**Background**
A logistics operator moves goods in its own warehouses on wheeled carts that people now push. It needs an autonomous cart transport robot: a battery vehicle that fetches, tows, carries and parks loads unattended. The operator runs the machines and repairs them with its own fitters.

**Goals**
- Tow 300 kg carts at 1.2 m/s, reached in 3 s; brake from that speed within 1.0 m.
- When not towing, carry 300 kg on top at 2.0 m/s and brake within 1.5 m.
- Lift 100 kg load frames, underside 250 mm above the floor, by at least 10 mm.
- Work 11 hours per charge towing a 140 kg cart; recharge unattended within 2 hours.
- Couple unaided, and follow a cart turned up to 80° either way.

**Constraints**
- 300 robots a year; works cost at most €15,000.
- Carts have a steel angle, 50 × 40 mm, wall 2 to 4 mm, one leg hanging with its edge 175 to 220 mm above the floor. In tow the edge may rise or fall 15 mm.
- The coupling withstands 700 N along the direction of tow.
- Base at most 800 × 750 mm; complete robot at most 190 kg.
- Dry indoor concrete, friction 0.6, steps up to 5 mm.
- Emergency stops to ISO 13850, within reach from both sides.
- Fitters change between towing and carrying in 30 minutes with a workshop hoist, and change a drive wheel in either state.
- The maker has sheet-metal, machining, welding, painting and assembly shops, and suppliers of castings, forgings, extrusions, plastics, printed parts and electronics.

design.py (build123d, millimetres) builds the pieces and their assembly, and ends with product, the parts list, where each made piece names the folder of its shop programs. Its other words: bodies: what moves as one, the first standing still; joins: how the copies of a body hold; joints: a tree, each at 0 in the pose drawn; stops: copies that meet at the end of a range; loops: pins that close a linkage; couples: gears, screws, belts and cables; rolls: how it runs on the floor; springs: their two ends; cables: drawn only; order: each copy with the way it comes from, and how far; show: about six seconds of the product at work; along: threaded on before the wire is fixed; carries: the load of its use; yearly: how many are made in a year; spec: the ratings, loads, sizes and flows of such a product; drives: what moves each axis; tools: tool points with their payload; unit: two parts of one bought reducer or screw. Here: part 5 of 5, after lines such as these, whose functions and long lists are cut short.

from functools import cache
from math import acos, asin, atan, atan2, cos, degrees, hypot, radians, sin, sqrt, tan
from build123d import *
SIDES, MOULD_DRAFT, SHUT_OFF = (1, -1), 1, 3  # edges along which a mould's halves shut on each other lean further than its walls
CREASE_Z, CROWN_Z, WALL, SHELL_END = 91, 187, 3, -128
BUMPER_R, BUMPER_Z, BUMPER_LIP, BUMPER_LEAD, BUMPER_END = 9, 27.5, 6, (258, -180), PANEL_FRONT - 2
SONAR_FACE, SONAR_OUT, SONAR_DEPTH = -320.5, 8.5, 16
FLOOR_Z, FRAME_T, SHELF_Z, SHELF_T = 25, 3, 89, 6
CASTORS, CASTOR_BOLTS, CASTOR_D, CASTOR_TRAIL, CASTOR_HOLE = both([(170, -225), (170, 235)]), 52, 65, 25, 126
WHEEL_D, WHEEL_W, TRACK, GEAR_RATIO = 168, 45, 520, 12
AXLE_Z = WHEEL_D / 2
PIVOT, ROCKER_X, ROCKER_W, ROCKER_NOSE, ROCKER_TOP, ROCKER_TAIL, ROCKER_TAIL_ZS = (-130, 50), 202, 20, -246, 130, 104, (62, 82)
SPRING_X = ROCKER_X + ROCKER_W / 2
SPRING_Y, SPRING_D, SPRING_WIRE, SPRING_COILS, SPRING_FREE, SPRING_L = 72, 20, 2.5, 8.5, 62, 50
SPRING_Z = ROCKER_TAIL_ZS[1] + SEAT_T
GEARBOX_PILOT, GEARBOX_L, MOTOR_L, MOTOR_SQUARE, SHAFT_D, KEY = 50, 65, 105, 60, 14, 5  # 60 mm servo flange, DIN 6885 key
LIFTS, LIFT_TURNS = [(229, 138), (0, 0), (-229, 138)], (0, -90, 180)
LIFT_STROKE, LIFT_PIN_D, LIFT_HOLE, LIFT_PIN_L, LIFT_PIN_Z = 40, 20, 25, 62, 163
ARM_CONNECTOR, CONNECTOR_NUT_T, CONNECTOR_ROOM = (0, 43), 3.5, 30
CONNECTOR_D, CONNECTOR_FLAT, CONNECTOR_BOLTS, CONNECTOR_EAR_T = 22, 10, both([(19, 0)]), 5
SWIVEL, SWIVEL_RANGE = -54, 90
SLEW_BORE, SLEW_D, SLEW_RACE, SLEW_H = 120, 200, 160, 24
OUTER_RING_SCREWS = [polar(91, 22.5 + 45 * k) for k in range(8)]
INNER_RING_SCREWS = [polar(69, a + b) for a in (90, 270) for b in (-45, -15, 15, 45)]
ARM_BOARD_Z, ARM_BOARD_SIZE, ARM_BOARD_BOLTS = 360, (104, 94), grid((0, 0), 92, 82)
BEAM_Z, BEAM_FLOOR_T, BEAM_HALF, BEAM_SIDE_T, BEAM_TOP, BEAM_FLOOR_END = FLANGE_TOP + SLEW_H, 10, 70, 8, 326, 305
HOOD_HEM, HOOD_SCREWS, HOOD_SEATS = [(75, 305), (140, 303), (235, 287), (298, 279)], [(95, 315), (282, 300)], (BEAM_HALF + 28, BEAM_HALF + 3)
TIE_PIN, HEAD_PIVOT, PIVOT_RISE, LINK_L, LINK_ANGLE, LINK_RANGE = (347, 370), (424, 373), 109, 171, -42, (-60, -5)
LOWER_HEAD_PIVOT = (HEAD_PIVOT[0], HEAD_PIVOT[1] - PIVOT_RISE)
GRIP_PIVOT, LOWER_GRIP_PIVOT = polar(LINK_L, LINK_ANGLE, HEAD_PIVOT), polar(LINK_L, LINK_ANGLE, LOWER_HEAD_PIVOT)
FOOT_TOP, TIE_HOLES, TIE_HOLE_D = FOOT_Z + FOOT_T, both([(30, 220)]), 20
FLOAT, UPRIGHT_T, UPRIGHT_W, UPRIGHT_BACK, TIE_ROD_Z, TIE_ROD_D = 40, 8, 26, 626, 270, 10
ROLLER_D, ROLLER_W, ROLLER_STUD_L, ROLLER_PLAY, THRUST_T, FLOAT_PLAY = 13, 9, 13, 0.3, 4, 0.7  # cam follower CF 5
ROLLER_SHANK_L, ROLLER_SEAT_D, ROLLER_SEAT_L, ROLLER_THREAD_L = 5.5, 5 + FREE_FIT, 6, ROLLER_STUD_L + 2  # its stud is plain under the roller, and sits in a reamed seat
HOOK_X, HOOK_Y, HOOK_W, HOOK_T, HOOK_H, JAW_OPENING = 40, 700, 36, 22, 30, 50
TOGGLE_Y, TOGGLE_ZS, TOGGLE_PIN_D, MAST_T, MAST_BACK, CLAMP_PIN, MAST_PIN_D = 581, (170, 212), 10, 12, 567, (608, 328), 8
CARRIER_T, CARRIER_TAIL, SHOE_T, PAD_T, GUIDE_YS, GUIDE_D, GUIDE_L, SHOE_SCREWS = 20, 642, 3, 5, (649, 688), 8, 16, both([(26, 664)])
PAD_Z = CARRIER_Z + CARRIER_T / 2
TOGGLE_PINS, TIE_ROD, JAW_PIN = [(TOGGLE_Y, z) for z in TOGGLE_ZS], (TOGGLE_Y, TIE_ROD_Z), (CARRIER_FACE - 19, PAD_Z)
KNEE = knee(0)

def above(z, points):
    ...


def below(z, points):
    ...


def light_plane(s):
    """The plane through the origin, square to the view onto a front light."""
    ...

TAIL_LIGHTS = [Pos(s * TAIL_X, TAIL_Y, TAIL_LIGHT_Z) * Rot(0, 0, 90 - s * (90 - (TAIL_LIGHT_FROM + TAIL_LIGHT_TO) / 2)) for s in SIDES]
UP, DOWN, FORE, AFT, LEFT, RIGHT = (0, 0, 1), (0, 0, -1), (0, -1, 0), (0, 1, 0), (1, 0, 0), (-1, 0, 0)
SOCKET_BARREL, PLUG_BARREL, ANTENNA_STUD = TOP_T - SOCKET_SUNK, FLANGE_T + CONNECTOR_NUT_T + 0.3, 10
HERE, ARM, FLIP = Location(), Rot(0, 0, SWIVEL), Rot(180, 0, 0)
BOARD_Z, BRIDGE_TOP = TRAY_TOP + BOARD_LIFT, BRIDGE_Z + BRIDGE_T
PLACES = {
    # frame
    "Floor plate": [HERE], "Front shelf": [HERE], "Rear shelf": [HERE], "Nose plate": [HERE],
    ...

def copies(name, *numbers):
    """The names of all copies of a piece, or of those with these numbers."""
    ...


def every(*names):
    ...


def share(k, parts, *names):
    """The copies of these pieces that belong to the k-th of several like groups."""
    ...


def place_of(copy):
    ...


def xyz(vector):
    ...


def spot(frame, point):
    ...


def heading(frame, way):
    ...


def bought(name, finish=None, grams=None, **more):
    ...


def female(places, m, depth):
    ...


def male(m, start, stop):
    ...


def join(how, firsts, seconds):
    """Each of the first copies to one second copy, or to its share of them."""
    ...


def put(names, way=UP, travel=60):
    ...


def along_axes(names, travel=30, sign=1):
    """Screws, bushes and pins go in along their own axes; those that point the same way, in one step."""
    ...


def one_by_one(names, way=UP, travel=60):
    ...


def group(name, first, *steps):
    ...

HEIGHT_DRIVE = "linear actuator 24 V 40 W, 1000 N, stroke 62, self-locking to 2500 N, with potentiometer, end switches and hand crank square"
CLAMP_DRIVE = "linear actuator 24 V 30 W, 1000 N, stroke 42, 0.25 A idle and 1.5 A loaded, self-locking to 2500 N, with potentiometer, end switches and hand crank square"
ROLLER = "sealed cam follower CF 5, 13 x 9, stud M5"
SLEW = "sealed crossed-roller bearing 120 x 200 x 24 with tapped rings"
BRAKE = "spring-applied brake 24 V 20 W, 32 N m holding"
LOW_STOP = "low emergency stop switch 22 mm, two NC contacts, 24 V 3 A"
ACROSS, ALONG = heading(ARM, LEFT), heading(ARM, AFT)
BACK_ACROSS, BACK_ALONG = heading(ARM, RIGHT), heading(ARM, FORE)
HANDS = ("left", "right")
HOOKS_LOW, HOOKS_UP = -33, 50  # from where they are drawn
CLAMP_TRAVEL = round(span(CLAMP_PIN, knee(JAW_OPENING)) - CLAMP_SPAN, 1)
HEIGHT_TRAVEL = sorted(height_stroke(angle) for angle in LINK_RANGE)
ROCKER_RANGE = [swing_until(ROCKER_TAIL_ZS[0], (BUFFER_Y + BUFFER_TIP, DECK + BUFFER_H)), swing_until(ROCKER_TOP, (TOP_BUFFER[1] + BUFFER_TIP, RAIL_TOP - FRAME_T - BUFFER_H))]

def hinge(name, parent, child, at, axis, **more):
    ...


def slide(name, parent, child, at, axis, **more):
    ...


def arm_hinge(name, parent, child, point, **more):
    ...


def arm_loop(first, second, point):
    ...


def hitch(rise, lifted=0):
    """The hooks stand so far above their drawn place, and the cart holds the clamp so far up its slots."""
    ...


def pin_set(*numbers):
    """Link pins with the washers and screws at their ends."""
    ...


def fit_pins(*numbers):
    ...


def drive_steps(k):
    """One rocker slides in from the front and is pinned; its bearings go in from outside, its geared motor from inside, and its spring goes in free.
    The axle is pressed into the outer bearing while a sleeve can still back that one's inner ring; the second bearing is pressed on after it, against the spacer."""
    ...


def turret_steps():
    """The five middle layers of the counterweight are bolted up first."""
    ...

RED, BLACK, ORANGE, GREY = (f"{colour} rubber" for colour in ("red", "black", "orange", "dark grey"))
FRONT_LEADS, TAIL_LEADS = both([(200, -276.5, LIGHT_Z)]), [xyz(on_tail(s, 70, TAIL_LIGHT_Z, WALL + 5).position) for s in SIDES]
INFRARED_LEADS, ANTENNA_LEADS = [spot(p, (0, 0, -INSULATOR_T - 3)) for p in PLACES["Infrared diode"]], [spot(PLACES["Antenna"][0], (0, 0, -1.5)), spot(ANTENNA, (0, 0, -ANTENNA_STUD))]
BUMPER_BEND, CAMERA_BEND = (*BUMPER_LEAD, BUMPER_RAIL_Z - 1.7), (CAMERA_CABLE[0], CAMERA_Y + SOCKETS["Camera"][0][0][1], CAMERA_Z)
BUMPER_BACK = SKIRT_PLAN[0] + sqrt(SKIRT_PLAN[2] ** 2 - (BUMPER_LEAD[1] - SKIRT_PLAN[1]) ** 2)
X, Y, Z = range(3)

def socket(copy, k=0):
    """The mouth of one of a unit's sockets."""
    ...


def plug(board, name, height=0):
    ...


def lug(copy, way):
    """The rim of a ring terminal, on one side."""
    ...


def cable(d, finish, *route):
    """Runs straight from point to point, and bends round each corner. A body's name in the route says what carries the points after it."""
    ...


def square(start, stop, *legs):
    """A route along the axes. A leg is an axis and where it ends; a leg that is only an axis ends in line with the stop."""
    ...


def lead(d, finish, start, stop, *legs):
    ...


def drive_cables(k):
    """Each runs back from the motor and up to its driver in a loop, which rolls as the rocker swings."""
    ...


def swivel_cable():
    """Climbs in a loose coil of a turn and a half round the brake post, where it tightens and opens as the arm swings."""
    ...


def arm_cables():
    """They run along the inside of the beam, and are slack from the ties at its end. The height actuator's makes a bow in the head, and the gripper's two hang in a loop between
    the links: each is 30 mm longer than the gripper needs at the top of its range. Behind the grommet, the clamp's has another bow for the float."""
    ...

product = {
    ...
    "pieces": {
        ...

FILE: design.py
        "Release button": bought("hold-to-run button 22 mm, one NO contact, 24 V 3 A", "black plastic", 25, threads=male(22, 0, -12)),
        "Charging socket": bought("touch-proof two-pole panel socket 22 mm, 32 V 15 A", "black plastic", 25, threads=male(22, 0, -12)),
        "Parking socket": bought("blind panel socket 22 mm for the bridging plug", "black plastic", 20, threads=male(22, 0, -12)),
        "Bridging plug": bought("flush blanking plug for the 9-pole socket, with both stop loops bridged", "black plastic", 3),
        "Button nut": bought("panel nut M22 x 1", "black plastic", 2, threads=female([HERE], 22, 6)),
        "Bumper": bought("rubber safety edge 18 x 18 with contact strip, cut to length", "black rubber", 260, material="rubber EPDM"),
        "Bumper screw": bought("ISO7380 M4x10"),
        "Stay screw": bought("ISO7380 M5x8"),
        "Panel screw": bought("ISO7380 M4x8"),
        "Neck screw": bought("ISO10642 M3x10"),
        "Top screw": bought("ISO10642 M6x16"),
        "Load stop screw": bought("ISO10642 M6x16"),
        "Base connector": bought("floating blind-mate flange socket, keyed, 9 poles, 13 A", "black plastic", 25, threads=female(above(0, CONNECTOR_BOLTS), 3, CONNECTOR_EAR_T)),
        "Connector screw": bought("ISO10642 M3x10"),
        "Arm connector": bought("blind-mate panel plug M22 with a flat, keyed, 9 poles, 13 A", "black plastic", 25, threads=male(22, 0, -PLUG_BARREL)),
        "Connector nut": bought("thin panel nut M22 x 1", "brass", 7, threads=female(above(CONNECTOR_NUT_T, [(0, 0)]), 22, CONNECTOR_NUT_T)),
        "Disc screw": bought("ISO10642 M6x14"),
        "Flange screw": bought("ISO4762 M6x14"),
        "Slew outer": bought(SLEW, "steel", 1750, threads=female(below(0, OUTER_RING_SCREWS), 6, 15)),
        "Slew inner": bought(SLEW, "steel", 1450, threads=female(above(SLEW_H, INNER_RING_SCREWS), 6, 15)),
        "Outer ring screw": bought("ISO10642 M6x20"),
        "Inner ring screw": bought("ISO4762 M6x20"),
        "Brake post screw": bought("ISO10642 M5x16"),
        "Magnet": bought("diametrically magnetised NdFeB magnet 6 x 3, N35", "steel", 0.6),
        "Swing stop screw": bought("ISO10642 M8x25"),
        "Swing buffer": bought("polyurethane buffer 20 x 20, 90 Shore A, stud M6", "black rubber", 14, material="TPU", threads=male(6, 0, -12)),
        "Dog screw": bought("ISO10642 M8x25"),
        "Bridge screw": bought("ISO4762 M4x14"),
        "Brake": bought(BRAKE, "zinc steel", 1450),
        "Brake disc": bought(BRAKE, "dark grey plastic", 120),
        "Brake screw": bought("ISO4762 M5x45"),
        "Board spacer": bought("male-female spacer M3 x 48", "brass", 9, threads=male(3, 0, -6) + female(above(ARM_BOARD_Z - BRIDGE_TOP, [(0, 0)]), 3, 7)),
        "Arm board screw": bought("ISO7380 M3x6"),
        "Beam screw": bought("ISO10642 M4x16"),
        "Beam top screw": bought("ISO7380 M4x10"),
        "Cheek screw": bought("ISO10642 M5x20"),
        "Pack bolt": bought("ISO4762 M8x70"),
        "Pack nut": bought("ISO4032 M8"),
        "Turret bolt": bought("ISO10642 M8x110"),
        "Turret shim": bought("set of shim rings DIN 988 8 x 14, made up to between 0.2 and 10", "steel", 5),
        "Lid screw": bought("ISO10642 M3x8"),
        "Guard screw": bought("ISO7380 M5x14"),
        "Cover screw": bought("ISO7380 M4x10"),
        "Badge screw": bought("ISO7380 M4x12"),
        "Hood spacer": bought("male-female spacer M4 x 25", "brass", 8, threads=male(4, 0, -7) + female(above(HOOD_SEATS[0] - WALL - BEAM_HALF, [(0, 0)]), 4, 9)),
        "Hood screw": bought("ISO7380 M4x10"),
        "Head screw": bought("ISO7380 M5x14"),
        "Head dowel": bought("ISO2338 6x14"),
        "Wall screw": bought("ISO7380 M4x12"),
        "Cap insert": bought("INSERT M3x4"),
        "Cap screw": bought("ISO7380 M3x10"),
        "Arm stop switch": bought(LOW_STOP, "yellow plastic", 30, threads=male(22, 0, -12)),
        "Arm stop button": bought(LOW_STOP, "#c0181e plastic", 6),
        "Link bush": bought("flanged dry bush 12 x 14 x 7", "bronze", 3, material="phosphor bronze"),
        "Link screw": bought("ISO7380 M5x12"),
        "Link washer": bought("large washer ISO 7093 M6", "stainless steel", 3),
        "Link pin screw": bought("ISO7380 M6x12"),
        "Height case": bought(HEIGHT_DRIVE, "black paint", 780),
        "Height rod": bought(HEIGHT_DRIVE, "chrome", 170, material="hardened shaft steel"),
        "Tie screw": bought("ISO7380 M4x12"),
        "Upright screw": bought("ISO7380 M5x14"),
        "Upright dowel": bought("ISO2338 4x14"),
        "Tie rod washer": bought("large washer ISO 7093 M5", "stainless steel", 2),
        "Tie rod screw": bought("ISO7380 M5x20"),
        "Foot screw": bought("ISO7380 M5x16"),
        "Foot dowel": bought("ISO2338 4x16"),
        "Hook screw": bought("ISO4762 M8x25"),
        "Detector": bought("photoelectric cart sensor 24 V 0.5 W", "black plastic", 20),
        "Detector screw": bought("ISO7380 M3x16"),
        "Toggle washer": bought("dry thrust washer 10 x 20 x 4", "dark grey plastic", 1, material="PA6"),
        "Roller stud": bought(ROLLER, "steel", 5, threads=male(5, -ROLLER_SHANK_L, -ROLLER_STUD_L)),
        "Roller": bought(ROLLER, "steel", 5.5),
        "Mast pin": bought("ISO2338 8x24"),
        "Mast screw": bought("ISO4026 M5x8"),
        "Yoke pin": bought("hardened dowel pin DIN 6325 10 x 100", "steel", 62, material="bearing steel 100Cr6"),
        "Shoulder screw": bought("shoulder screw ISO 7379 8 x 16, M6", "blackened steel", 14, threads=male(6, 0, -11)),
        "Slide washer": bought("dry thrust washer 8 x 15 x 0.5", "dark grey plastic", 0.1, material="PA6"),
        "Shoe screw": bought("ISO10642 M4x10"),
        "Clamp case": bought(CLAMP_DRIVE, "black paint", 480),
        "Clamp rod": bought(CLAMP_DRIVE, "stainless steel", 110),
        "Floor nut": bought("CLINCH M4"),
        "Tray nut": bought("CLINCH M5"),
        "Neck nut": bought("CLINCH M3"),
        "Stay nut": bought("CLINCH M5"),
        "Panel nut": bought("CLINCH M4"),
        "Badge nut": bought("CLINCH M4"),
        "Wall nut": bought("CLINCH M4"),
        "Link nut": bought("CLINCH M5", material="stainless steel 420"),  # the hardened grade, which bites into stainless sheet
        "Cable tie": bought("releasable cable tie on an adhesive stand-off, 13 high", "black plastic", 1, material="PA6"),
        "Small grommet": bought("rubber grommet for a 16 mm hole", "black rubber", 0.7, material="rubber EPDM"),
        "Tie grommet": bought("rubber grommet for a 20 mm hole", "black rubber", 1.2, material="rubber EPDM"),
    },
    "bodies": {
        "frame": copies("Floor plate"),
        **{f"{hand} rocker": share(k, 2, "Rocker", "Pivot bush", "Castor bracket", "Bracket screw", "Bearing housing", "Wheel bearing outer", "Bearing spacer", "Gearbox case", "Gearbox screw", "Motor stator", "Motor screw")
                             + share(2 * k, 4, "Castor plate", "Castor screw") + copies("Spring seat", k + 1) for k, hand in enumerate(HANDS)},
        **{f"{hand} wheel": share(k, 2, "Axle", "Axle circlip", "Wheel bearing inner", "Gearbox output", "Wheel core", "Tyre", "Wheel screw") for k, hand in enumerate(HANDS)},
        **{f"{hand} rotor": share(k, 2, "Motor rotor", "Gearbox input") for k, hand in enumerate(HANDS)},
        **{f"castor {k} {part}": copies(f"Castor {part}", k) for k in range(1, 5) for part in ("fork", "wheel")},
        **{f"lift {k + 1}": share(k, 3, "Lift rod", "Lift pin", "Cross pin") for k in range(3)},
        "arm": every("Beam floor", "Slew inner", "Inner ring screw", "Stop dog", "Dog screw", "Brake bridge", "Bridge screw", "Brake", "Brake screw", "Board spacer", "Arm board", "Arm board screw",
                     "Beam side", "Beam screw", "Beam top", "Beam top screw", "Cheek", "Cheek screw", "Turret plate", "Notched plate", "Pack bolt", "Pack nut", "Turret bolt", "Turret lid", "Lid screw",
                     "Turret shim", "Nose guard", "Guard screw", "Hub cover", "Cover screw", "Badge plate", "Badge screw", "Hood", "Hood spacer", "Hood screw", "Head plate", "Head screw", "Head dowel", "Head wall",
                     "Wall screw", "Head cap", "Cap insert", "Cap screw", "Arm stop switch", "Arm stop button", "Wall nut", "Badge nut") + copies("Cable tie", 1, 2, 3, 4) + pin_set(1, 2, 5) + ["Stop nut-3"],
        "upper links": share(0, 2, "Link", "Link bush", "Link screw", "Link nut") + every("Link cover"),
        "lower links": share(1, 2, "Link", "Link bush", "Link screw", "Link nut") + every("Link tray"),
        "height case": every("Height case") + copies("Link sleeve", 1, 2), "height rod": every("Height rod") + copies("Link sleeve", 3, 4),
        "gripper": every("Gripper plate", "Gripper tie", "Tie grommet", "Tie screw", "Upright", "Upright screw", "Upright dowel", "Tie rod", "Tie rod washer", "Tie rod screw") + pin_set(3, 4),
        "clamp frame": every("Gripper foot", "Clamp cheek", "Foot screw", "Foot dowel", "Hook", "Hook screw", "Detector", "Detector screw", "Clamp mast", "Mast pin", "Mast screw",
                             "Toggle pin", "Toggle washer", "Roller stud") + ["Cable tie-5"],
        **{f"roller {k}": [roller] for k, roller in enumerate(every("Roller"), 1)},
        "rear yoke": share(0, 2, "Toggle link", "Yoke pin"), "front yoke": share(1, 2, "Toggle link", "Yoke pin"),
        "carrier": every("Carrier", "Carrier shoe", "Shoe screw", "Shoulder screw", "Slide washer", "Pad"),
        "clamp case": every("Clamp case"), "clamp rod": every("Clamp rod"),
    },
    # Screws, but for those that carry current, go in with medium threadlocker, which isn't listed
    "joins": [
        # the frame is MIG welded in a jig
        *join("weld", every("Gusset", "Rail", "Pivot block", "Nose plate", "Battery stop", "Panel tab"), every("Floor plate")),
        *join("weld", every("Pivot block"), every("Rail")), *join("weld", copies("Gusset", 1, 2, 3, 4), every("Rail")), *join("press", every("Spring nut"), every("Rail")),
        *join("weld", copies("Gusset", 1, 3, 5, 7) + copies("Post", 1, 3, 5) + copies("Lidar bridge", 1) + every("Nose plate", "Rail"), every("Front shelf")),
        *join("weld", copies("Gusset", 2, 4, 6, 8) + copies("Post", 2, 4, 6) + copies("Lidar bridge", 2) + every("Rail"), every("Rear shelf")),
        *join("press", every("Pivot bush"), every("Rocker")), *join("press", every("Wheel bearing inner"), every("Axle")),
        *join("glue", every("Buffer"), every("Floor plate") * 2 + every("Rail")),
        *join("glue", every("Lift guide"), every("Top plate")), *join("press", every("Standoff"), every("Tray")), *join("press", every("Cross pin"), every("Lift pin")),
        *join("glue", share(0, 2, "Shell block") + every("Front lens left", "Front lens right", "Front deck"), every("Front shell")),
        *join("glue", every("Front light left", "Front light right"), every("Front lens left", "Front lens right")),
        *join("glue", share(1, 2, "Shell block") + every("Rear lens", "Rear deck"), every("Rear shell")), *join("glue", every("Rear light"), every("Rear lens")),
        *join("glue", every("Antenna"), every("Rear deck")),
        *join("press", every("Block insert"), every("Shell block")), *join("press", every("Cap insert"), every("Head cap")),  # knurled, and set hot
        *join("glue", every("Bumper"), every("Bumper rail")), *join("press", every("Bridging plug"), every("Parking socket")), *join("glue", every("Marker"), every("Top plate")),
        *join("glue", every("Dock port"), copies("Sonar", 2)),
        *join("press", every("Hub dowel"), every("Arm disc")), *join("glue", every("Magnet"), every("Brake post")),
        *join("press", every("Link bush"), every("Link")), *join("press", every("Link nut"), every("Link cover", "Link tray")),
        *join("press", every("Floor nut"), every("Floor plate")), *join("press", every("Tray nut"), every("Rail")), *join("press", every("Neck nut"), every("Neck left", "Neck right")),
        *join("press", every("Stay nut"), every("Panel stay")), *join("press", every("Panel nut"), every("Panel stay")), *join("press", every("Wall nut"), every("Head wall")),
        *join("press", every("Badge nut"), every("Turret lid", "Hub cover", "Hub cover")), *join("glue", every("Battery foam"), every("Battery strap")),
        *join("glue", every("Cable tie"), every("Beam floor", "Brake bridge", "Beam top", "Beam top", "Gripper foot")),
        *join("press", every("Small grommet", "Tie grommet"), every("Nose plate", "Floor plate", "Gripper tie")),
        *join("press", every("Head dowel"), every("Beam side")), *join("press", every("Foot dowel"), every("Gripper foot")), *join("press", every("Mast pin"), every("Clamp mast")),
        *join("press", every("Link sleeve"), every("Height case", "Height rod")), *join("press", every("Upright dowel"), every("Upright")),
        *join("press", every("Toggle link"), every("Yoke pin")), *join("glue", every("Pad"), every("Carrier")),
    ],
    "joints": [
        *[joint for s, hand in zip(SIDES, HANDS) for joint in (
            hinge(f"{hand} suspension", "frame", f"{hand} rocker", (s * SPRING_X, *PIVOT), LEFT, range=ROCKER_RANGE),
            hinge(f"{hand} wheel", f"{hand} rocker", f"{hand} wheel", (s * TRACK / 2, 0, AXLE_Z), LEFT),
            hinge(f"{hand} rotor", f"{hand} rocker", f"{hand} rotor", (s * (ROCKER_X - GEARBOX_L), 0, AXLE_Z), LEFT))],
        *[joint for k, ((x, y), carrier) in enumerate(zip(CASTORS, ("left rocker", "frame", "right rocker", "frame")), 1) for joint in (
            hinge(f"castor {k} swivel", carrier, f"castor {k} fork", (x, y, SHELF_Z - 12), UP),
            hinge(f"castor {k} roll", f"castor {k} fork", f"castor {k} wheel", (x, y + CASTOR_TRAIL, CASTOR_D / 2), LEFT))],
        *[slide(f"lift {k}", "frame", f"lift {k}", (*p, LIFT_PIN_Z), UP, range=[0, LIFT_STROKE]) for k, p in enumerate(LIFTS, 1)],
        hinge("swivel", "frame", "arm", (0, 0, BEAM_Z), UP, range=[-SWIVEL_RANGE - SWIVEL, SWIVEL_RANGE - SWIVEL], holds_by=["Brake-1", "Brake disc-1"]),
        arm_hinge("upper links", "arm", "upper links", HEAD_PIVOT), arm_hinge("lower links", "arm", "lower links", LOWER_HEAD_PIVOT),
        arm_hinge("gripper pivot", "upper links", "gripper", GRIP_PIVOT), arm_hinge("height case", "arm", "height case", HEAD_PIVOT),
        slide("gripper height", "height case", "height rod", spot(ARM, (0, *LOWER_GRIP_PIVOT)), heading(PLACES["Height case"][0], AFT), range=HEIGHT_TRAVEL),
        # the clamp hangs at the foot of its slots, until the cart lifts it
        slide("gripper float", "gripper", "clamp frame", spot(ARM, (0, *TOGGLE_PINS[0])), UP, range=[0, FLOAT], holds_by="load"),
        *[hinge(f"roller {k}", "clamp frame", f"roller {k}", spot(p, (0, 0, ROLLER_W / 2)), ACROSS) for k, p in enumerate(PLACES["Roller"], 1)],
        arm_hinge("rear yoke", "clamp frame", "rear yoke", TOGGLE_PINS[0]), arm_hinge("knee", "rear yoke", "front yoke", KNEE), arm_hinge("clamp case", "clamp frame", "clamp case", CLAMP_PIN),
        slide("jaw", "clamp frame", "carrier", spot(ARM, (0, GUIDE_YS[1], FOOT_TOP)), ALONG),
        slide("clamp", "clamp case", "clamp rod", spot(ARM, (0, *KNEE)), heading(PLACES["Clamp case"][0], AFT), range=[CLAMP_TRAVEL, 0]),
    ],
    "loops": [arm_loop("lower links", "gripper", LOWER_GRIP_PIVOT), arm_loop("height rod", "gripper", LOWER_GRIP_PIVOT),
              arm_loop("front yoke", "carrier", JAW_PIN), arm_loop("clamp rod", "rear yoke", KNEE)],
    "stops": [*[{"joint": f"{hand} suspension", "at": at, "between": [f"Rocker-{k}", f"Buffer-{k + 2 * end}"]} for k, hand in enumerate(HANDS, 1) for end, at in enumerate(ROCKER_RANGE)],
              *[{"joint": "swivel", "at": s * SWIVEL_RANGE - SWIVEL, "between": ["Stop dog-1", f"Swing buffer-{k}"]} for k, s in enumerate(SIDES, 1)],
              *[{"joint": "gripper float", "at": at, "between": [f"Roller-{k}", "Upright-1"]} for k, at in enumerate((0, FLOAT), 1)]],
    "couples": [{"follows": f"{hand} rotor", "drive": f"{hand} wheel", "ratio": GEAR_RATIO, "between": [f"Gearbox input-{k}", f"Gearbox output-{k}"], "unit": True} for k, hand in enumerate(HANDS, 1)],
    "springs": [{"copy": f"Spring-{k}", "from": [f"{hand} rocker", [s * SPRING_X, SPRING_Y, SPRING_Z]], "to": ["frame", [s * SPRING_X, SPRING_Y, SPRING_Z + SPRING_L]]} for k, (s, hand) in enumerate(zip(SIDES, HANDS), 1)],
    "rolls": {"along": list(FORE), "wheels": [*[[f"{hand} wheel", f"Tyre-{k}"] for k, hand in enumerate(HANDS, 1)], *[[f"castor {k} roll", f"Castor wheel-{k}"] for k in range(1, 5)]]},
    "drives": [*[{"joint": f"{hand} wheel", "by": [f"Motor stator-{k}", f"Motor rotor-{k}"], "rated": 14, "peak": 30, "speed": 1364, "brake": True} for k, hand in enumerate(HANDS, 1)],
               *[{"joint": f"lift {k}", "by": [f"Lift case-{k}", f"Lift rod-{k}"], "rated": 500, "peak": 650, "speed": 10, "brake": True} for k in (1, 2, 3)],
               {"joint": "gripper height", "by": ["Height case-1", "Height rod-1"], "rated": 1000, "peak": 1200, "speed": 8, "brake": True},
               {"joint": "clamp", "by": ["Clamp case-1", "Clamp rod-1"], "rated": 1000, "peak": 1200, "speed": 8, "brake": True}],
    "tools": [{"on": "Hook-1", "at": spot(ARM, (HOOK_X, HOOK_Y, PAD_Z)), "payload_kg": 10},  # the cart stands on its own wheels
              *[{"on": f"Lift pin-{k}", "at": [*p, LIFT_PIN_Z + LIFT_PIN_L], "payload_kg": 33.4} for k, p in enumerate(LIFTS, 1)]],
    "carries": [{"on": ["Top plate-1"], "newtons": 2943}],
    "spec": {"grams": 166000, "volts": 25.6, "run_hours": 11,
             "loads": [{"on": "Hook-1", "newtons": 700, "way": ALONG, "at": spot(ARM, (HOOK_X, HOOK_Y, PAD_Z + CARRIER_T / 2))}]},  # both wheels at peak torque
    # Rails
    #   Battery, 25.6 V, 50 Ah: through the 60 A breaker to the distribution block, in 10 mm2 wire. The robot draws 53 W standing, 9 W more with its brakes
    #     held off at half voltage, and 95 W towing 140 kg: nine tenths of the 1280 Wh last 12 hours.
    #   Drives, 25.6 V, 38 A at rated torque and speed: from the block through contactors 1 and 3 in series, then in 6 mm2 wire to each driver.
    #     After a reset the power board first charges the drivers, from the actuators' rail by plug "precharge": a 0.75 A resetting fuse, a transistor, a diode and the 47 ohm resistor.
    #     It reads the drivers' voltage through the same lead between pulses, and at 90%, after some 0.6 s, lets the relay close both contactors. After 2 s it gives up.
    #     Nothing lies across a contactor, and a short takes 18 W at most in the 25 W resistor.
    #   Charging, 29 V, 25 A: from the two bars through contactor 2 to the block, in 6 mm2 wire. The bars are dead until the robot has docked.
    #     A flat battery is charged by the socket in the tail, which goes straight to a 10 A branch of the block.
    #   Control, 25.6 V, fused at 10 A: from the block to the power board, where each branch has its own resetting fuse: control link 1.6 A,
    #     arm logic 0.5 A, drivers' logic 1.1 A, fan and charge contactor 0.5 A. A stop leaves it on, so that the swivel and both actuators keep reporting.
    #   Actuators, 25.6 V, fused at 5 A: from the control rail through the safety relay, then by the control link (4.8 A) or the arm link (4.8 A), never both at once.
    #   Computer, 12 V, 8 A: from the block through the converter; the computer feeds the lidars (12 V) and the camera (5 V).
    #   Logic, 5 V and 3.3 V, 1 A: made on each board. Signals from 5 V sensors are divided down, and the lights' data is buffered up to 5 V.
    # What reaches what
    #   Wheel motors, 19 A rated and 45 A peak: a 25 A / 60 A driver each, by the orange cable; their brakes and encoders by the grey one beside it.
    #   Lift actuators and their pulse feedback: three bridges on the control board, limited to 1.6 A, plugs "lift 1" to "lift 3".
    #   Height and clamp actuators and their potentiometers: two bridges on the arm board, limited to 1.9 and 1.5 A, plugs "height" and "clamp".
    #     The clamp's bridge has a 0.2 ohm shunt, which the controller reads, and a limit that it sets. While the potentiometer shows a gap over 6 mm, a comparator caps that
    #     limit at 0.37 A, 0.12 A over idling: 96 N at the rod, and at the pads 24 N when open and 124 N at 6 mm. The jaw needn't move the cart, which the robot first draws
    #     on to the hooks by creeping forward. Without power, a square on each actuator cranks it by hand.
    #   Swivel brake, 0.8 A: a third bridge on the arm board, limited to 1.4 A, plug "brake". The swivel's encoder sits on that board, over the magnet.
    #   Stop buttons, bumper and the power board's watchdog: into the safety relay's latching inputs. Any of them cuts the actuators at once and has the
    #     drivers brake along a ramp; then the relay's delayed contacts take the torque off and drop contactors 1 and 3, and the wheel brakes fall in.
    #     The relay watches the contactors' mirror contacts, and restarts only from the reset button. Speed is held to 1.2 m/s with a cart in tow.
    #     The arm's button reaches the relay by plug "stop", the two connectors under the hub, the arm link and the relay link.
    #     With the arm off, the bridging plug from the tail closes both loops in the base connector. Only then are the deck and the lift pins used; the arm covers both.
    #   The lidars' field outputs: into the relay's self-restarting inputs. They brake the wheels and take their torque off, and leave contactors and actuators on; the robot
    #     goes on 2 s after its field is clear. The power board asks for a field set by plug "fields", and the relay passes the choice to both lidars. The sets are: ahead, with
    #     the rear field off, also in tow; astern without the arm; astern with it, braked in line and cut out of the field; and coupling, at 0.1 m/s, where the cart is cut out too.
    #   Release button in the tail: while it is pressed, the stopped drivers lift both wheel brakes, so that the robot can be pushed.
    #   Sonars, slot sensors, floor code reader and lights: the control board's plugs of those names. Cart detector: the arm board.
    #   Fan, charge contactor, bar probes, infrared diodes and dock port: the power board. Lidars, camera, speaker and antennas: the computer.
    #   One CAN bus joins the computer, the three boards, the battery and both drivers.
    # The cables that don't flex are laced into looms, with ties that aren't drawn
    "cables": [
        *drive_cables(0), *drive_cables(1), swivel_cable(), *arm_cables(),
        # main circuit
        lead(6, RED, socket("Battery-1", 0), socket("Breaker-1", 0), (X, 120), Z, Y, X),
        lead(6, RED, socket("Breaker-1", 1), socket("Bus-1", 0), X, Y, Z),
        cable(6, BLACK, socket("Battery-1", 1), (119, 70, 201), socket("Bus-1", 4)),
        lead(6, RED, socket("Bus-1", 3), socket("Contactor-1", 0), (Z, 144), (Y, 146), (X, 100), Y, X, Z),
        lead(6, RED, socket("Contactor-1", 2), socket("Contactor-3", 0), (Z, 104), (Y, -116), X, Y, Z),
        lead(5, RED, socket("Contactor-3", 2), socket("Driver-1", 0), (Z, 136), (X, 124), (Y, -28), (X, 192), (Y, 82), Z, X, Y),
        lead(5, RED, socket("Contactor-3", 1), socket("Driver-2", 0), (Z, 124), X, (Y, 64), Z, Y),

        cable(5, BLACK, socket("Bus-1", 5), (135, 70, 76), (119, 61, 112), (119, 61, 183), socket("Driver-1", 1)),
        lead(5, BLACK, socket("Bus-1", 6), socket("Driver-2", 1), (Z, 126), (Y, -62), X, (Y, 64), Z, Y),
        cable(3, RED, *square(plug("Power board", "precharge"), (161, -136, 152), (Z, 198), Y, Z), (*socket("Precharge resistor-1")[:2], 152), socket("Precharge resistor-1")),
        lead(3, RED, socket("Precharge resistor-1", 1), socket("Contactor-3", 4), (Z, 92), (X, 192), Y, X, Z),
        # charging
        cable(5, RED, socket("Bus-1", 2), (151, 98, 90), (158, 98, 120), (158, 98, 142), (158, -69, 142), (97, -69, 142), socket("Contactor-2", 0)),
        lead(5, RED, socket("Contactor-2", 1), lug("Bar lug-1", -1), (Z, 118), (X, 32), Z, (Y, -256), (X, -12), Y, X),
        lead(5, BLACK, socket("Bus-1", 7), lug("Bar lug-2", -1), (Z, 158), (Y, -200), (X, 130), (Y, -244), (Z, 96), Y, (X, -8), Z, X),
        lead(5, GREY, socket("Bus-1", 9), socket("Charging socket-1"), Z, (Y, 244), X, Y),
        lead(3, BLACK, plug("Power board", "probe 1"), lug("Bar probe-1", 1), (Z, 198), (Y, -146), (Z, 142), (Y, -122), Z, Y, X),
        lead(3, BLACK, plug("Power board", "probe 2"), lug("Bar probe-2", 1), (Z, 198), (Y, -146), (Z, 160), (Y, -122), Z, Y, X),
        lead(3, BLACK, plug("Power board", "infrared 1"), INFRARED_LEADS[0], (Z, 198), (Y, -160), (X, 88), (Z, 170), (Y, -284), Z, X, Y),
        lead(3, BLACK, plug("Power board", "infrared 2"), INFRARED_LEADS[1], (Z, 210), X, (Y, -152), (Z, 160), (Y, -282), Z, Y),
        lead(3, BLACK, plug("Power board", "dock"), spot(place_of("Dock port-1"), (0, SONAR_DEPTH, 8)), (Z, 202), (Y, -242), (Z, 178), X, (Y, -282), Z, Y),
        # 24 V and 12 V supplies
        lead(5, GREY, socket("Bus-1", 1), plug("Power board", "supply link"), (Z, 203), (Y, -14), X, Y, Z),
        lead(5, GREY, plug("Power board", "control link"), plug("Control board", "link"), (Z, 218), (Y, -88), X, Y, Z),
        lead(7, GREY, plug("Power board", "arm link"), socket("Base connector-1"), Z, Y, X),
        lead(5, GREY, socket("Bus-1", 8), socket("Converter-1", 0), (Z, 86), (Y, 44), (X, -22), (Y, -38), X, Y, Z),
        lead(5, GREY, socket("Converter-1", 1), socket("Computer-1", 0), (Z, 100), Y, (Z, 164), X, Z),
        lead(3, BLACK, plug("Power board", "fan"), socket("Fan-1"), (Z, 202), (Y, -88), (X, -130), (Y, 90), Z, Y, X),
        # stop circuit, contactor coils and brake release
        lead(5, GREY, plug("Power board", "relay link"), socket("Safety relay-1", 3), (Z, 216), X, (Y, -152), (Z, 144), Y, Z),
        lead(4, GREY, socket("Safety relay-1", 5), socket("Stop switch-1"), (Z, 120), (X, 30), (Y, 44), (X, 126), (Y, 88), (X, 206), Y, Z, X),
        lead(4, GREY, socket("Safety relay-1", 2), socket("Stop switch-2"), (Z, 120), (Y, -22), (X, -30), (Y, 44), (X, -98), Z, (X, -194), Y, X),
        cable(3, GREY, *square(socket("Safety relay-1", 0), (246, -165, 100), (Z, 142), Y, X, Z), (*BUMPER_LEAD, 60), BUMPER_BEND, (BUMPER_BACK, *BUMPER_BEND[1:])),
        lead(3, GREY, socket("Safety relay-1", 6), socket("Lidar-1", 1), (Z, 142), (Y, -160), (X, 40), Z, Y, X),
        lead(3, GREY, socket("Safety relay-1", 8), socket("Lidar-2", 1), (Z, 116), (Y, -24), (X, -102), (Z, 140), (Y, 274), Z, Y, X),
        cable(3, GREY, *square(socket("Safety relay-1", 7), (-102, 192, 144), (Z, 120), (Y, -28), Z, X, Y), spot(place_of("Reset button-1"), (0, 0, -90)), socket("Reset button-1")),
        cable(4, GREY, *square(plug("Power board", "fields"), (7, -80, 140), (Z, 208), Y, X, Z), (*socket("Safety relay-1", 9)[:2], 140), socket("Safety relay-1", 9)),
        lead(3, GREY, socket("Safety relay-1", 4), socket("Contactor-1", 3), (Z, 130), X, (Y, -120), (Z, 90), Y, Z),
        lead(3, GREY, socket("Safety relay-1", 1), socket("Contactor-3", 3), (Z, 134), X, (Y, -120), (Z, 98), Y, Z),
        lead(3, GREY, plug("Power board", "charge"), socket("Contactor-2", 3), (Z, 198), (Y, -146), (Z, 160), (Y, -122), X, (Z, 90), Y, Z),
        lead(3, GREY, plug("Power board", "release"), socket("Release button-1"), (Z, 202), (Y, 88), (Z, 178), (Y, 286), X, Z, Y),
        # CAN bus; the drivers' cable also carries their logic supply, torque-off and brake release
        lead(4, GREY, plug("Power board", "battery"), socket("Battery-1", 2), Z, (Y, -84), X, Y),
        lead(4, GREY, plug("Power board", "drivers"), socket("Driver-1", 4), (Z, 216), (X, 192), (Y, 60), X, Z, Y),
        lead(4, GREY, socket("Driver-1", 5), socket("Driver-2", 4), (Y, 66), (Z, 218), (X, 102), (Y, 26), X, (Y, 60), Z, Y),
        cable(4, GREY, plug("Power board", "computer"), (*plug("Power board", "computer")[:2], 202), (*socket("Computer-1", 7)[:2], 202), socket("Computer-1", 7)),
        # computer
        lead(4, BLACK, socket("Computer-1", 2), socket("Lidar-1", 0), Z, (X, -60), Y, X),
        lead(4, BLACK, socket("Computer-1", 4), socket("Lidar-2", 0), (Z, 216), (X, 126), (Y, 62), Z, Y, X),
        cable(4, BLACK, *square(socket("Computer-1", 3), CAMERA_BEND, (Z, 172), X, (Y, -218), Z, Y), socket("Camera-1")),
        lead(3, BLACK, socket("Computer-1", 5), socket("Speaker-1"), (Z, 160), (Y, 44), (X, 126), (Y, 322), (X, 58), Z, Y, X),
        lead(3, BLACK, socket("Computer-1", 6), ANTENNA_LEADS[0], (Z, 160), (Y, -22), (X, 162), Y, X, Z),
        cable(3, BLACK, *square(socket("Computer-1", 1), (-170, 70, 156), (Z, 156), (Y, -196), X, Y), *square((-190, 100, 172), ANTENNA_LEADS[1], (X, -279), Y, X)),
        # lift pins
        lead(5, GREY, plug("Control board", "lift 1"), socket("Lift case-1"), (Z, 208), (Y, 44), (Z, 168), (X, 222), (Y, 98), X, Y, Z),
        lead(5, GREY, plug("Control board", "lift 2"), socket("Lift case-2"), (Z, 212), (Y, -92), X, Y, Z),
        lead(5, GREY, plug("Control board", "lift 3"), socket("Lift case-3"), (Z, 218), X, (Z, 181), Y, Z),
        # sensors and lights
        lead(4, GREY, plug("Control board", "reader"), socket("Reader-1"), (Z, 200), (Y, -144), (Z, 118), Y, X, Z),
        lead(3, BLACK, plug("Control board", "slot 1"), socket("Slot sensor-1"), (Z, 216), (Y, -202), X, Z, Y),
        lead(3, BLACK, plug("Control board", "slot 2"), socket("Slot sensor-2"), (Z, 198), (Y, -204), Z, Y),
        lead(3, BLACK, plug("Control board", "sonar 1"), socket("Sonar-1"), (Z, 216), (Y, -164), X, (Z, 168), (Y, -286), (Z, 90), Y, Z),
        lead(3, BLACK, plug("Control board", "sonar 2"), socket("Sonar-2"), (Z, 202), (X, -156), (Y, -174), (X, -132), (Z, 92), Y, X, Z),
        lead(3, BLACK, plug("Control board", "sonar 3"), socket("Sonar-3"), (Z, 198), (Y, -88), (X, 244), (Z, 168), Y, (Z, 80), X, Z),
        lead(3, BLACK, plug("Control board", "sonar 4"), socket("Sonar-4"), (Z, 198), (Y, -88), (X, -182), (Z, 170), Y, X, Z),
        lead(3, BLACK, plug("Control board", "sonar 5"), socket("Sonar-5"), (Z, 206), (X, -124), (Y, 86), (Z, 100), Y, X, Z),
        lead(3, BLACK, plug("Control board", "light 1"), FRONT_LEADS[0], (Z, 198), (Y, -166), (Z, 148), X, (Y, -246), Z, Y),
        lead(3, BLACK, plug("Control board", "light 2"), FRONT_LEADS[1], (Z, 198), (Y, -180), Z, (Y, -246), X, Y),
        lead(3, BLACK, plug("Control board", "light 3"), TAIL_LEADS[0], (Z, 202), (Y, 44), (X, -90), (Z, 156), X, (Y, 308), Z, Y),
        lead(3, BLACK, plug("Control board", "light 4"), TAIL_LEADS[1], (Z, 202), (Y, 82), Z, X, Y),
    ],
    "order": [
        {"put": ["Floor plate-1"]}, *along_axes("Floor nut", 10),
        *[step for k in range(2) for step in group(f"rail {k}", f"Rail-{k + 1}", along_axes(share(k, 2, "Tray nut", "Spring nut"), 10)) + put(f"@rail {k}", UP, 150)],
        *put(every("Gusset", "Battery stop")), *put(every("Front shelf", "Rear shelf")), *put("Nose plate-1", UP, 150),
        *put(every("Post", "Lidar bridge")), *put("Pivot block-1", LEFT, 100), *put("Pivot block-2", RIGHT, 100), *put(every("Panel tab")),
        *put(copies("Buffer", 1, 2), UP, 10), *put(copies("Buffer", 3, 4), DOWN, 15),
        *drive_steps(0), *drive_steps(1),
        *[step for k in range(4) for step in put(share(k, 4, "Castor plate", "Castor fork", "Castor wheel"), DOWN, 100)], *along_axes("Castor screw", 15),
        *[step for k in range(3) for step in group(f"lift {k}", f"Lift pin-{k + 1}", put(share(k, 3, "Lift case", "Lift rod"), DOWN), along_axes(copies("Cross pin", k + 1)))
          + put(f"@lift {k}", (LEFT, UP, RIGHT)[k], 200)], *along_axes("Lift screw"),
        *put(every("Contactor", "Precharge resistor", "Safety relay", "Converter", "Reader", "Bus"), UP, 200), *put("Speaker-1", AFT, 100), *along_axes("Floor unit screw", 200), *along_axes("Speaker screw"),
        *group("contacts", "Insulator-1", put(every("Charging bar"), FORE, 30), put(every("Bar stud", "Bar washer", "Infrared diode"), AFT, 30),
               *[put(every(name), AFT, 30) for name in ("Bar lug", "Bar probe", "Lug washer")], along_axes(every("Bar screw", "Lug screw"), 35)),
        *put("@contacts", FORE), *along_axes("Insulator screw"), *put(every("Sonar")[:4], UP, 30), *put("Sonar-5", AFT), *along_axes("Sonar screw"), *put("Dock port-1"),
        *put("Sensor bezel-1", FORE), *along_axes("Small grommet", 10), *put(every("Camera", "Camera glass"), FORE), *put(every("Slot sensor"), FORE), *along_axes(every("Camera screw", "Slot screw")),
        *put(every("Computer", "Breaker", "Fan"), UP, 130), *along_axes("Shelf unit screw"), *put(every("Lidar")), *along_axes("Lidar screw"),
        *put("Battery-1", UP, 200), *group("strap", "Battery strap-1", put("Battery foam-1", DOWN, 120)), *put("@strap", UP, 130), *along_axes("Strap screw"),
        *group("tray", "Tray-1", put(every("Standoff"), DOWN, 15), put(every("Driver", "Control board", "Power board", "Tray post")), along_axes(every("Driver screw", "Board screw", "Tray post screw"))),
        *put("@tray", UP, 80), *along_axes("Tray screw"),
        *group("nose", "Front shell-1", put("Front lens left-1", xyz(-light_plane(1).z_dir), 20), put("Front lens right-1", xyz(-light_plane(-1).z_dir), 20),
               put("Front light left-1", xyz(-light_plane(1).z_dir), 20), put("Front light right-1", xyz(-light_plane(-1).z_dir), 20),
               put(share(0, 2, "Shell block"), DOWN, 30), along_axes(copies("Block insert", 1, 2, 3, 4), 15), put("Front deck-1")),
        *put("@nose", FORE, 260),
        *group("tail", "Rear shell-1", *[put(f"{name}-{k}", heading(p, RIGHT), 20) for name in ("Rear lens", "Rear light") for k, p in enumerate(TAIL_LIGHTS, 1)],
               put(share(1, 2, "Shell block"), DOWN, 30), along_axes(copies("Block insert", 5, 6, 7, 8), 15),
               *[put(share(k, 2, "Stop switch", "Stop button"), heading(p, UP)) for k, p in enumerate(PLACES["Stop switch"])],
               along_axes(copies("Stop nut", 1, 2), 45, -1), put(every("Parking socket", "Release button", "Charging socket"), AFT), along_axes("Reset button", 60), along_axes("Button nut", 45, -1),
               along_axes("Antenna base"), along_axes("Antenna nut", 15), put("Rear deck-1"), put(every("Antenna"), DOWN, 8)),
        *put("@tail", AFT, 260), *along_axes("Shell screw"), *put("Bridging plug-1", AFT, 20),
        *group("bumper", "Bumper rail-1", put("Bumper-1", FORE, 220)), *put("@bumper", DOWN, 30), *along_axes("Bumper screw"),
        *[step for k in range(4) for step in group(f"stay {k}", f"Panel stay-{k + 1}", along_axes(share(k, 4, "Stay nut", "Panel nut"), 10)) + put(f"@stay {k}", (LEFT, RIGHT)[k // 2])],
        *along_axes("Stay screw"), *put("Side panel left-1", LEFT), *put("Side panel right-1", RIGHT), *along_axes("Panel screw"), *along_axes("Whip", 15),
        *[step for k, hand in enumerate(HANDS) for step in group(f"{hand} neck", f"Neck {hand}-1", along_axes(share(k, 2, "Neck nut"), 6))],
        *group("top", "Top plate-1", put(every("Lift guide"), DOWN, 30), one_by_one(["@left neck", "@right neck"], DOWN, 30), along_axes("Neck screw"), put("Marker-1"),
               put("Base connector-1", DOWN), along_axes("Connector screw"), put(every("Load stop")), along_axes("Load stop screw")),
        *put("@top"), *along_axes("Top screw"),
        *group("hub", "Hub flange-1", put("Arm connector-1"), put("Connector nut-1", DOWN), put(every("Slew outer", "Slew inner")), put("Brake post-1"), along_axes(every("Outer ring screw", "Brake post screw")), put("Magnet-1")),
        *group("disc", "Arm disc-1", put(every("Hub dowel"), UP, 40), put(every("Swing stop")), along_axes(every("Swing stop screw", "Swing buffer")), put("@hub"), along_axes("Flange screw")),
        *put("@disc"), *along_axes("Disc screw"),
        *group("beam", "Beam floor-1", put(every("Beam side", "Cheek")), along_axes(every("Beam screw", "Cheek screw")), put("Stop dog-1", DOWN), along_axes("Dog screw"), put("Cable tie-1")),
        *put("@beam", UP, 120), *along_axes("Inner ring screw"), *group("bridge", "Brake bridge-1", put("Cable tie-2", DOWN)), *put("@bridge"), *along_axes("Bridge screw"),
        *put(every("Brake", "Brake disc")), *along_axes("Brake screw", 50), *put(every("Board spacer")), *put("Arm board-1"), *along_axes("Arm board screw"),
        *group("beam top", "Beam top-1", put(copies("Cable tie", 3, 4), DOWN)), *put("@beam top"), *along_axes("Beam top screw"),
        *along_axes("Head dowel"), *put("Head plate-1", ACROSS), *put("Head plate-2", BACK_ACROSS), *along_axes("Head screw"),
        *group("wall", "Head wall-1", along_axes("Wall nut", 10)), *put("@wall", DOWN, 80), *along_axes("Wall screw"), *fit_pins(5),
        *[step for k, channel in enumerate(("Link cover-1", "Link tray-1")) for step in group(
            f"links {k}", channel, along_axes(share(k, 2, "Link nut"), 10), put(f"Link-{2 * k + 1}", ACROSS), put(f"Link-{2 * k + 2}", BACK_ACROSS), along_axes(share(k, 2, "Link screw", "Link bush")))],
        *put("@links 1", ALONG), *fit_pins(2),
        {"group": "height drive", "steps": [{"put": every("Height case", "Height rod")}, *along_axes("Link sleeve")]},
        *put("@height drive", ALONG, 100), *put("@links 0", UP, 100), *fit_pins(1),
        *group("toggle", "Carrier-1", put("Carrier shoe-1", DOWN), along_axes("Shoe screw"), put(every("Pad"), ALONG), put("Yoke pin-2", ACROSS, 130), put("Toggle link-3", ACROSS), put("Toggle link-4", BACK_ACROSS),
               put(every("Clamp case", "Clamp rod")), put("Yoke pin-1", ACROSS, 130), put("Toggle link-1", ACROSS), put("Toggle link-2", BACK_ACROSS), put("Clamp mast-1", BACK_ALONG), along_axes("Mast pin")),
        *group("clamp", "Gripper foot-1", along_axes("Foot dowel"), put("Clamp cheek-1", ACROSS), put("Clamp cheek-2", BACK_ACROSS), along_axes("Foot screw"), put("Detector-1"), along_axes("Detector screw"),
               put("@toggle", UP, 160), put(every("Slide washer"), DOWN, 10), along_axes("Shoulder screw"), put(every("Toggle pin"), ACROSS, 170), along_axes("Mast screw"), along_axes("Toggle washer", 10),
               put(share(0, 2, "Roller stud", "Roller"), ACROSS, 30), put(share(1, 2, "Roller stud", "Roller"), BACK_ACROSS, 30), put(every("Hook")), along_axes("Hook screw"), put("Cable tie-5", DOWN)),
        *[step for k, way in enumerate((ACROSS, BACK_ACROSS)) for step in group(
            f"upright {k}", f"Upright-{k + 1}", along_axes(share(k, 2, "Upright dowel")), put(f"Gripper plate-{k + 1}", way), along_axes(share(k, 2, "Upright screw")))],
        *group("gripper", "@clamp", put("@upright 0", ACROSS), put("Tie rod-1", BACK_ACROSS, 170), put("@upright 1", BACK_ACROSS), along_axes("Tie rod washer", 10), along_axes("Tie rod screw"),
               put("Gripper tie-1", BACK_ALONG), along_axes(every("Tie screw", "Tie grommet"))),
        *put("@gripper", ALONG, 100), *fit_pins(3, 4),
        *group("cap", "Head cap-1", along_axes("Cap insert", 15), put(every("Arm stop switch", "Arm stop button")), put("Stop nut-3", DOWN)), *put("@cap"), *along_axes("Cap screw"),
        *turret_steps(),
        *group("lid", "Turret lid-1", put("Badge nut-1", DOWN, 10)), *put("@lid"), *along_axes("Lid screw"),
        *put("Nose guard-1", BACK_ALONG), *along_axes("Guard screw"),
        *group("cover", "Hub cover-1", put(copies("Badge nut", 2, 3), DOWN, 10)), *put("@cover", UP, 120), *along_axes("Cover screw"), *put("Badge plate-1"), *along_axes("Badge screw"),
        *along_axes("Hood spacer"), *put("Hood-1", UP, 120), *along_axes("Hood screw"),
    ],
    "show": [{"light": True, "move": {"clamp": CLAMP_TRAVEL, **hitch(HOOKS_LOW), "swivel": -SWIVEL}, "seconds": 1.1},
             {"move": {"roll": -200}, "seconds": 0.7},
             {"move": {"clamp": CLAMP_TRAVEL, **hitch(HOOKS_UP)}, "seconds": 0.7},
             {"move": {"roll": -175}, "seconds": 0.3},
             {"move": {"clamp": 0, **hitch(HOOKS_UP)}, "seconds": 0.6},
             {"move": {"clamp": 0, **hitch(HOOKS_UP, FLOAT / 2)}, "seconds": 0.3},
             {"move": {"roll": 100, "swivel": -SWIVEL + 25, "clamp": 0, **hitch(HOOKS_UP + FLOAT / 4, 3 * FLOAT / 4)}, "seconds": 0.7},
             {"move": {"roll": 400, "swivel": -SWIVEL + 50, "clamp": 0, **hitch(HOOKS_UP, FLOAT / 2)}, "seconds": 0.7},
             {"move": {"lift 1": LIFT_STROKE, "lift 2": LIFT_STROKE, "lift 3": LIFT_STROKE}, "seconds": 0.6},
             {"move": {"lift 1": 0, "lift 2": 0, "lift 3": 0, "swivel": 0, "clamp": 0, **hitch(0), "roll": 0}, "seconds": 1.3}],
}
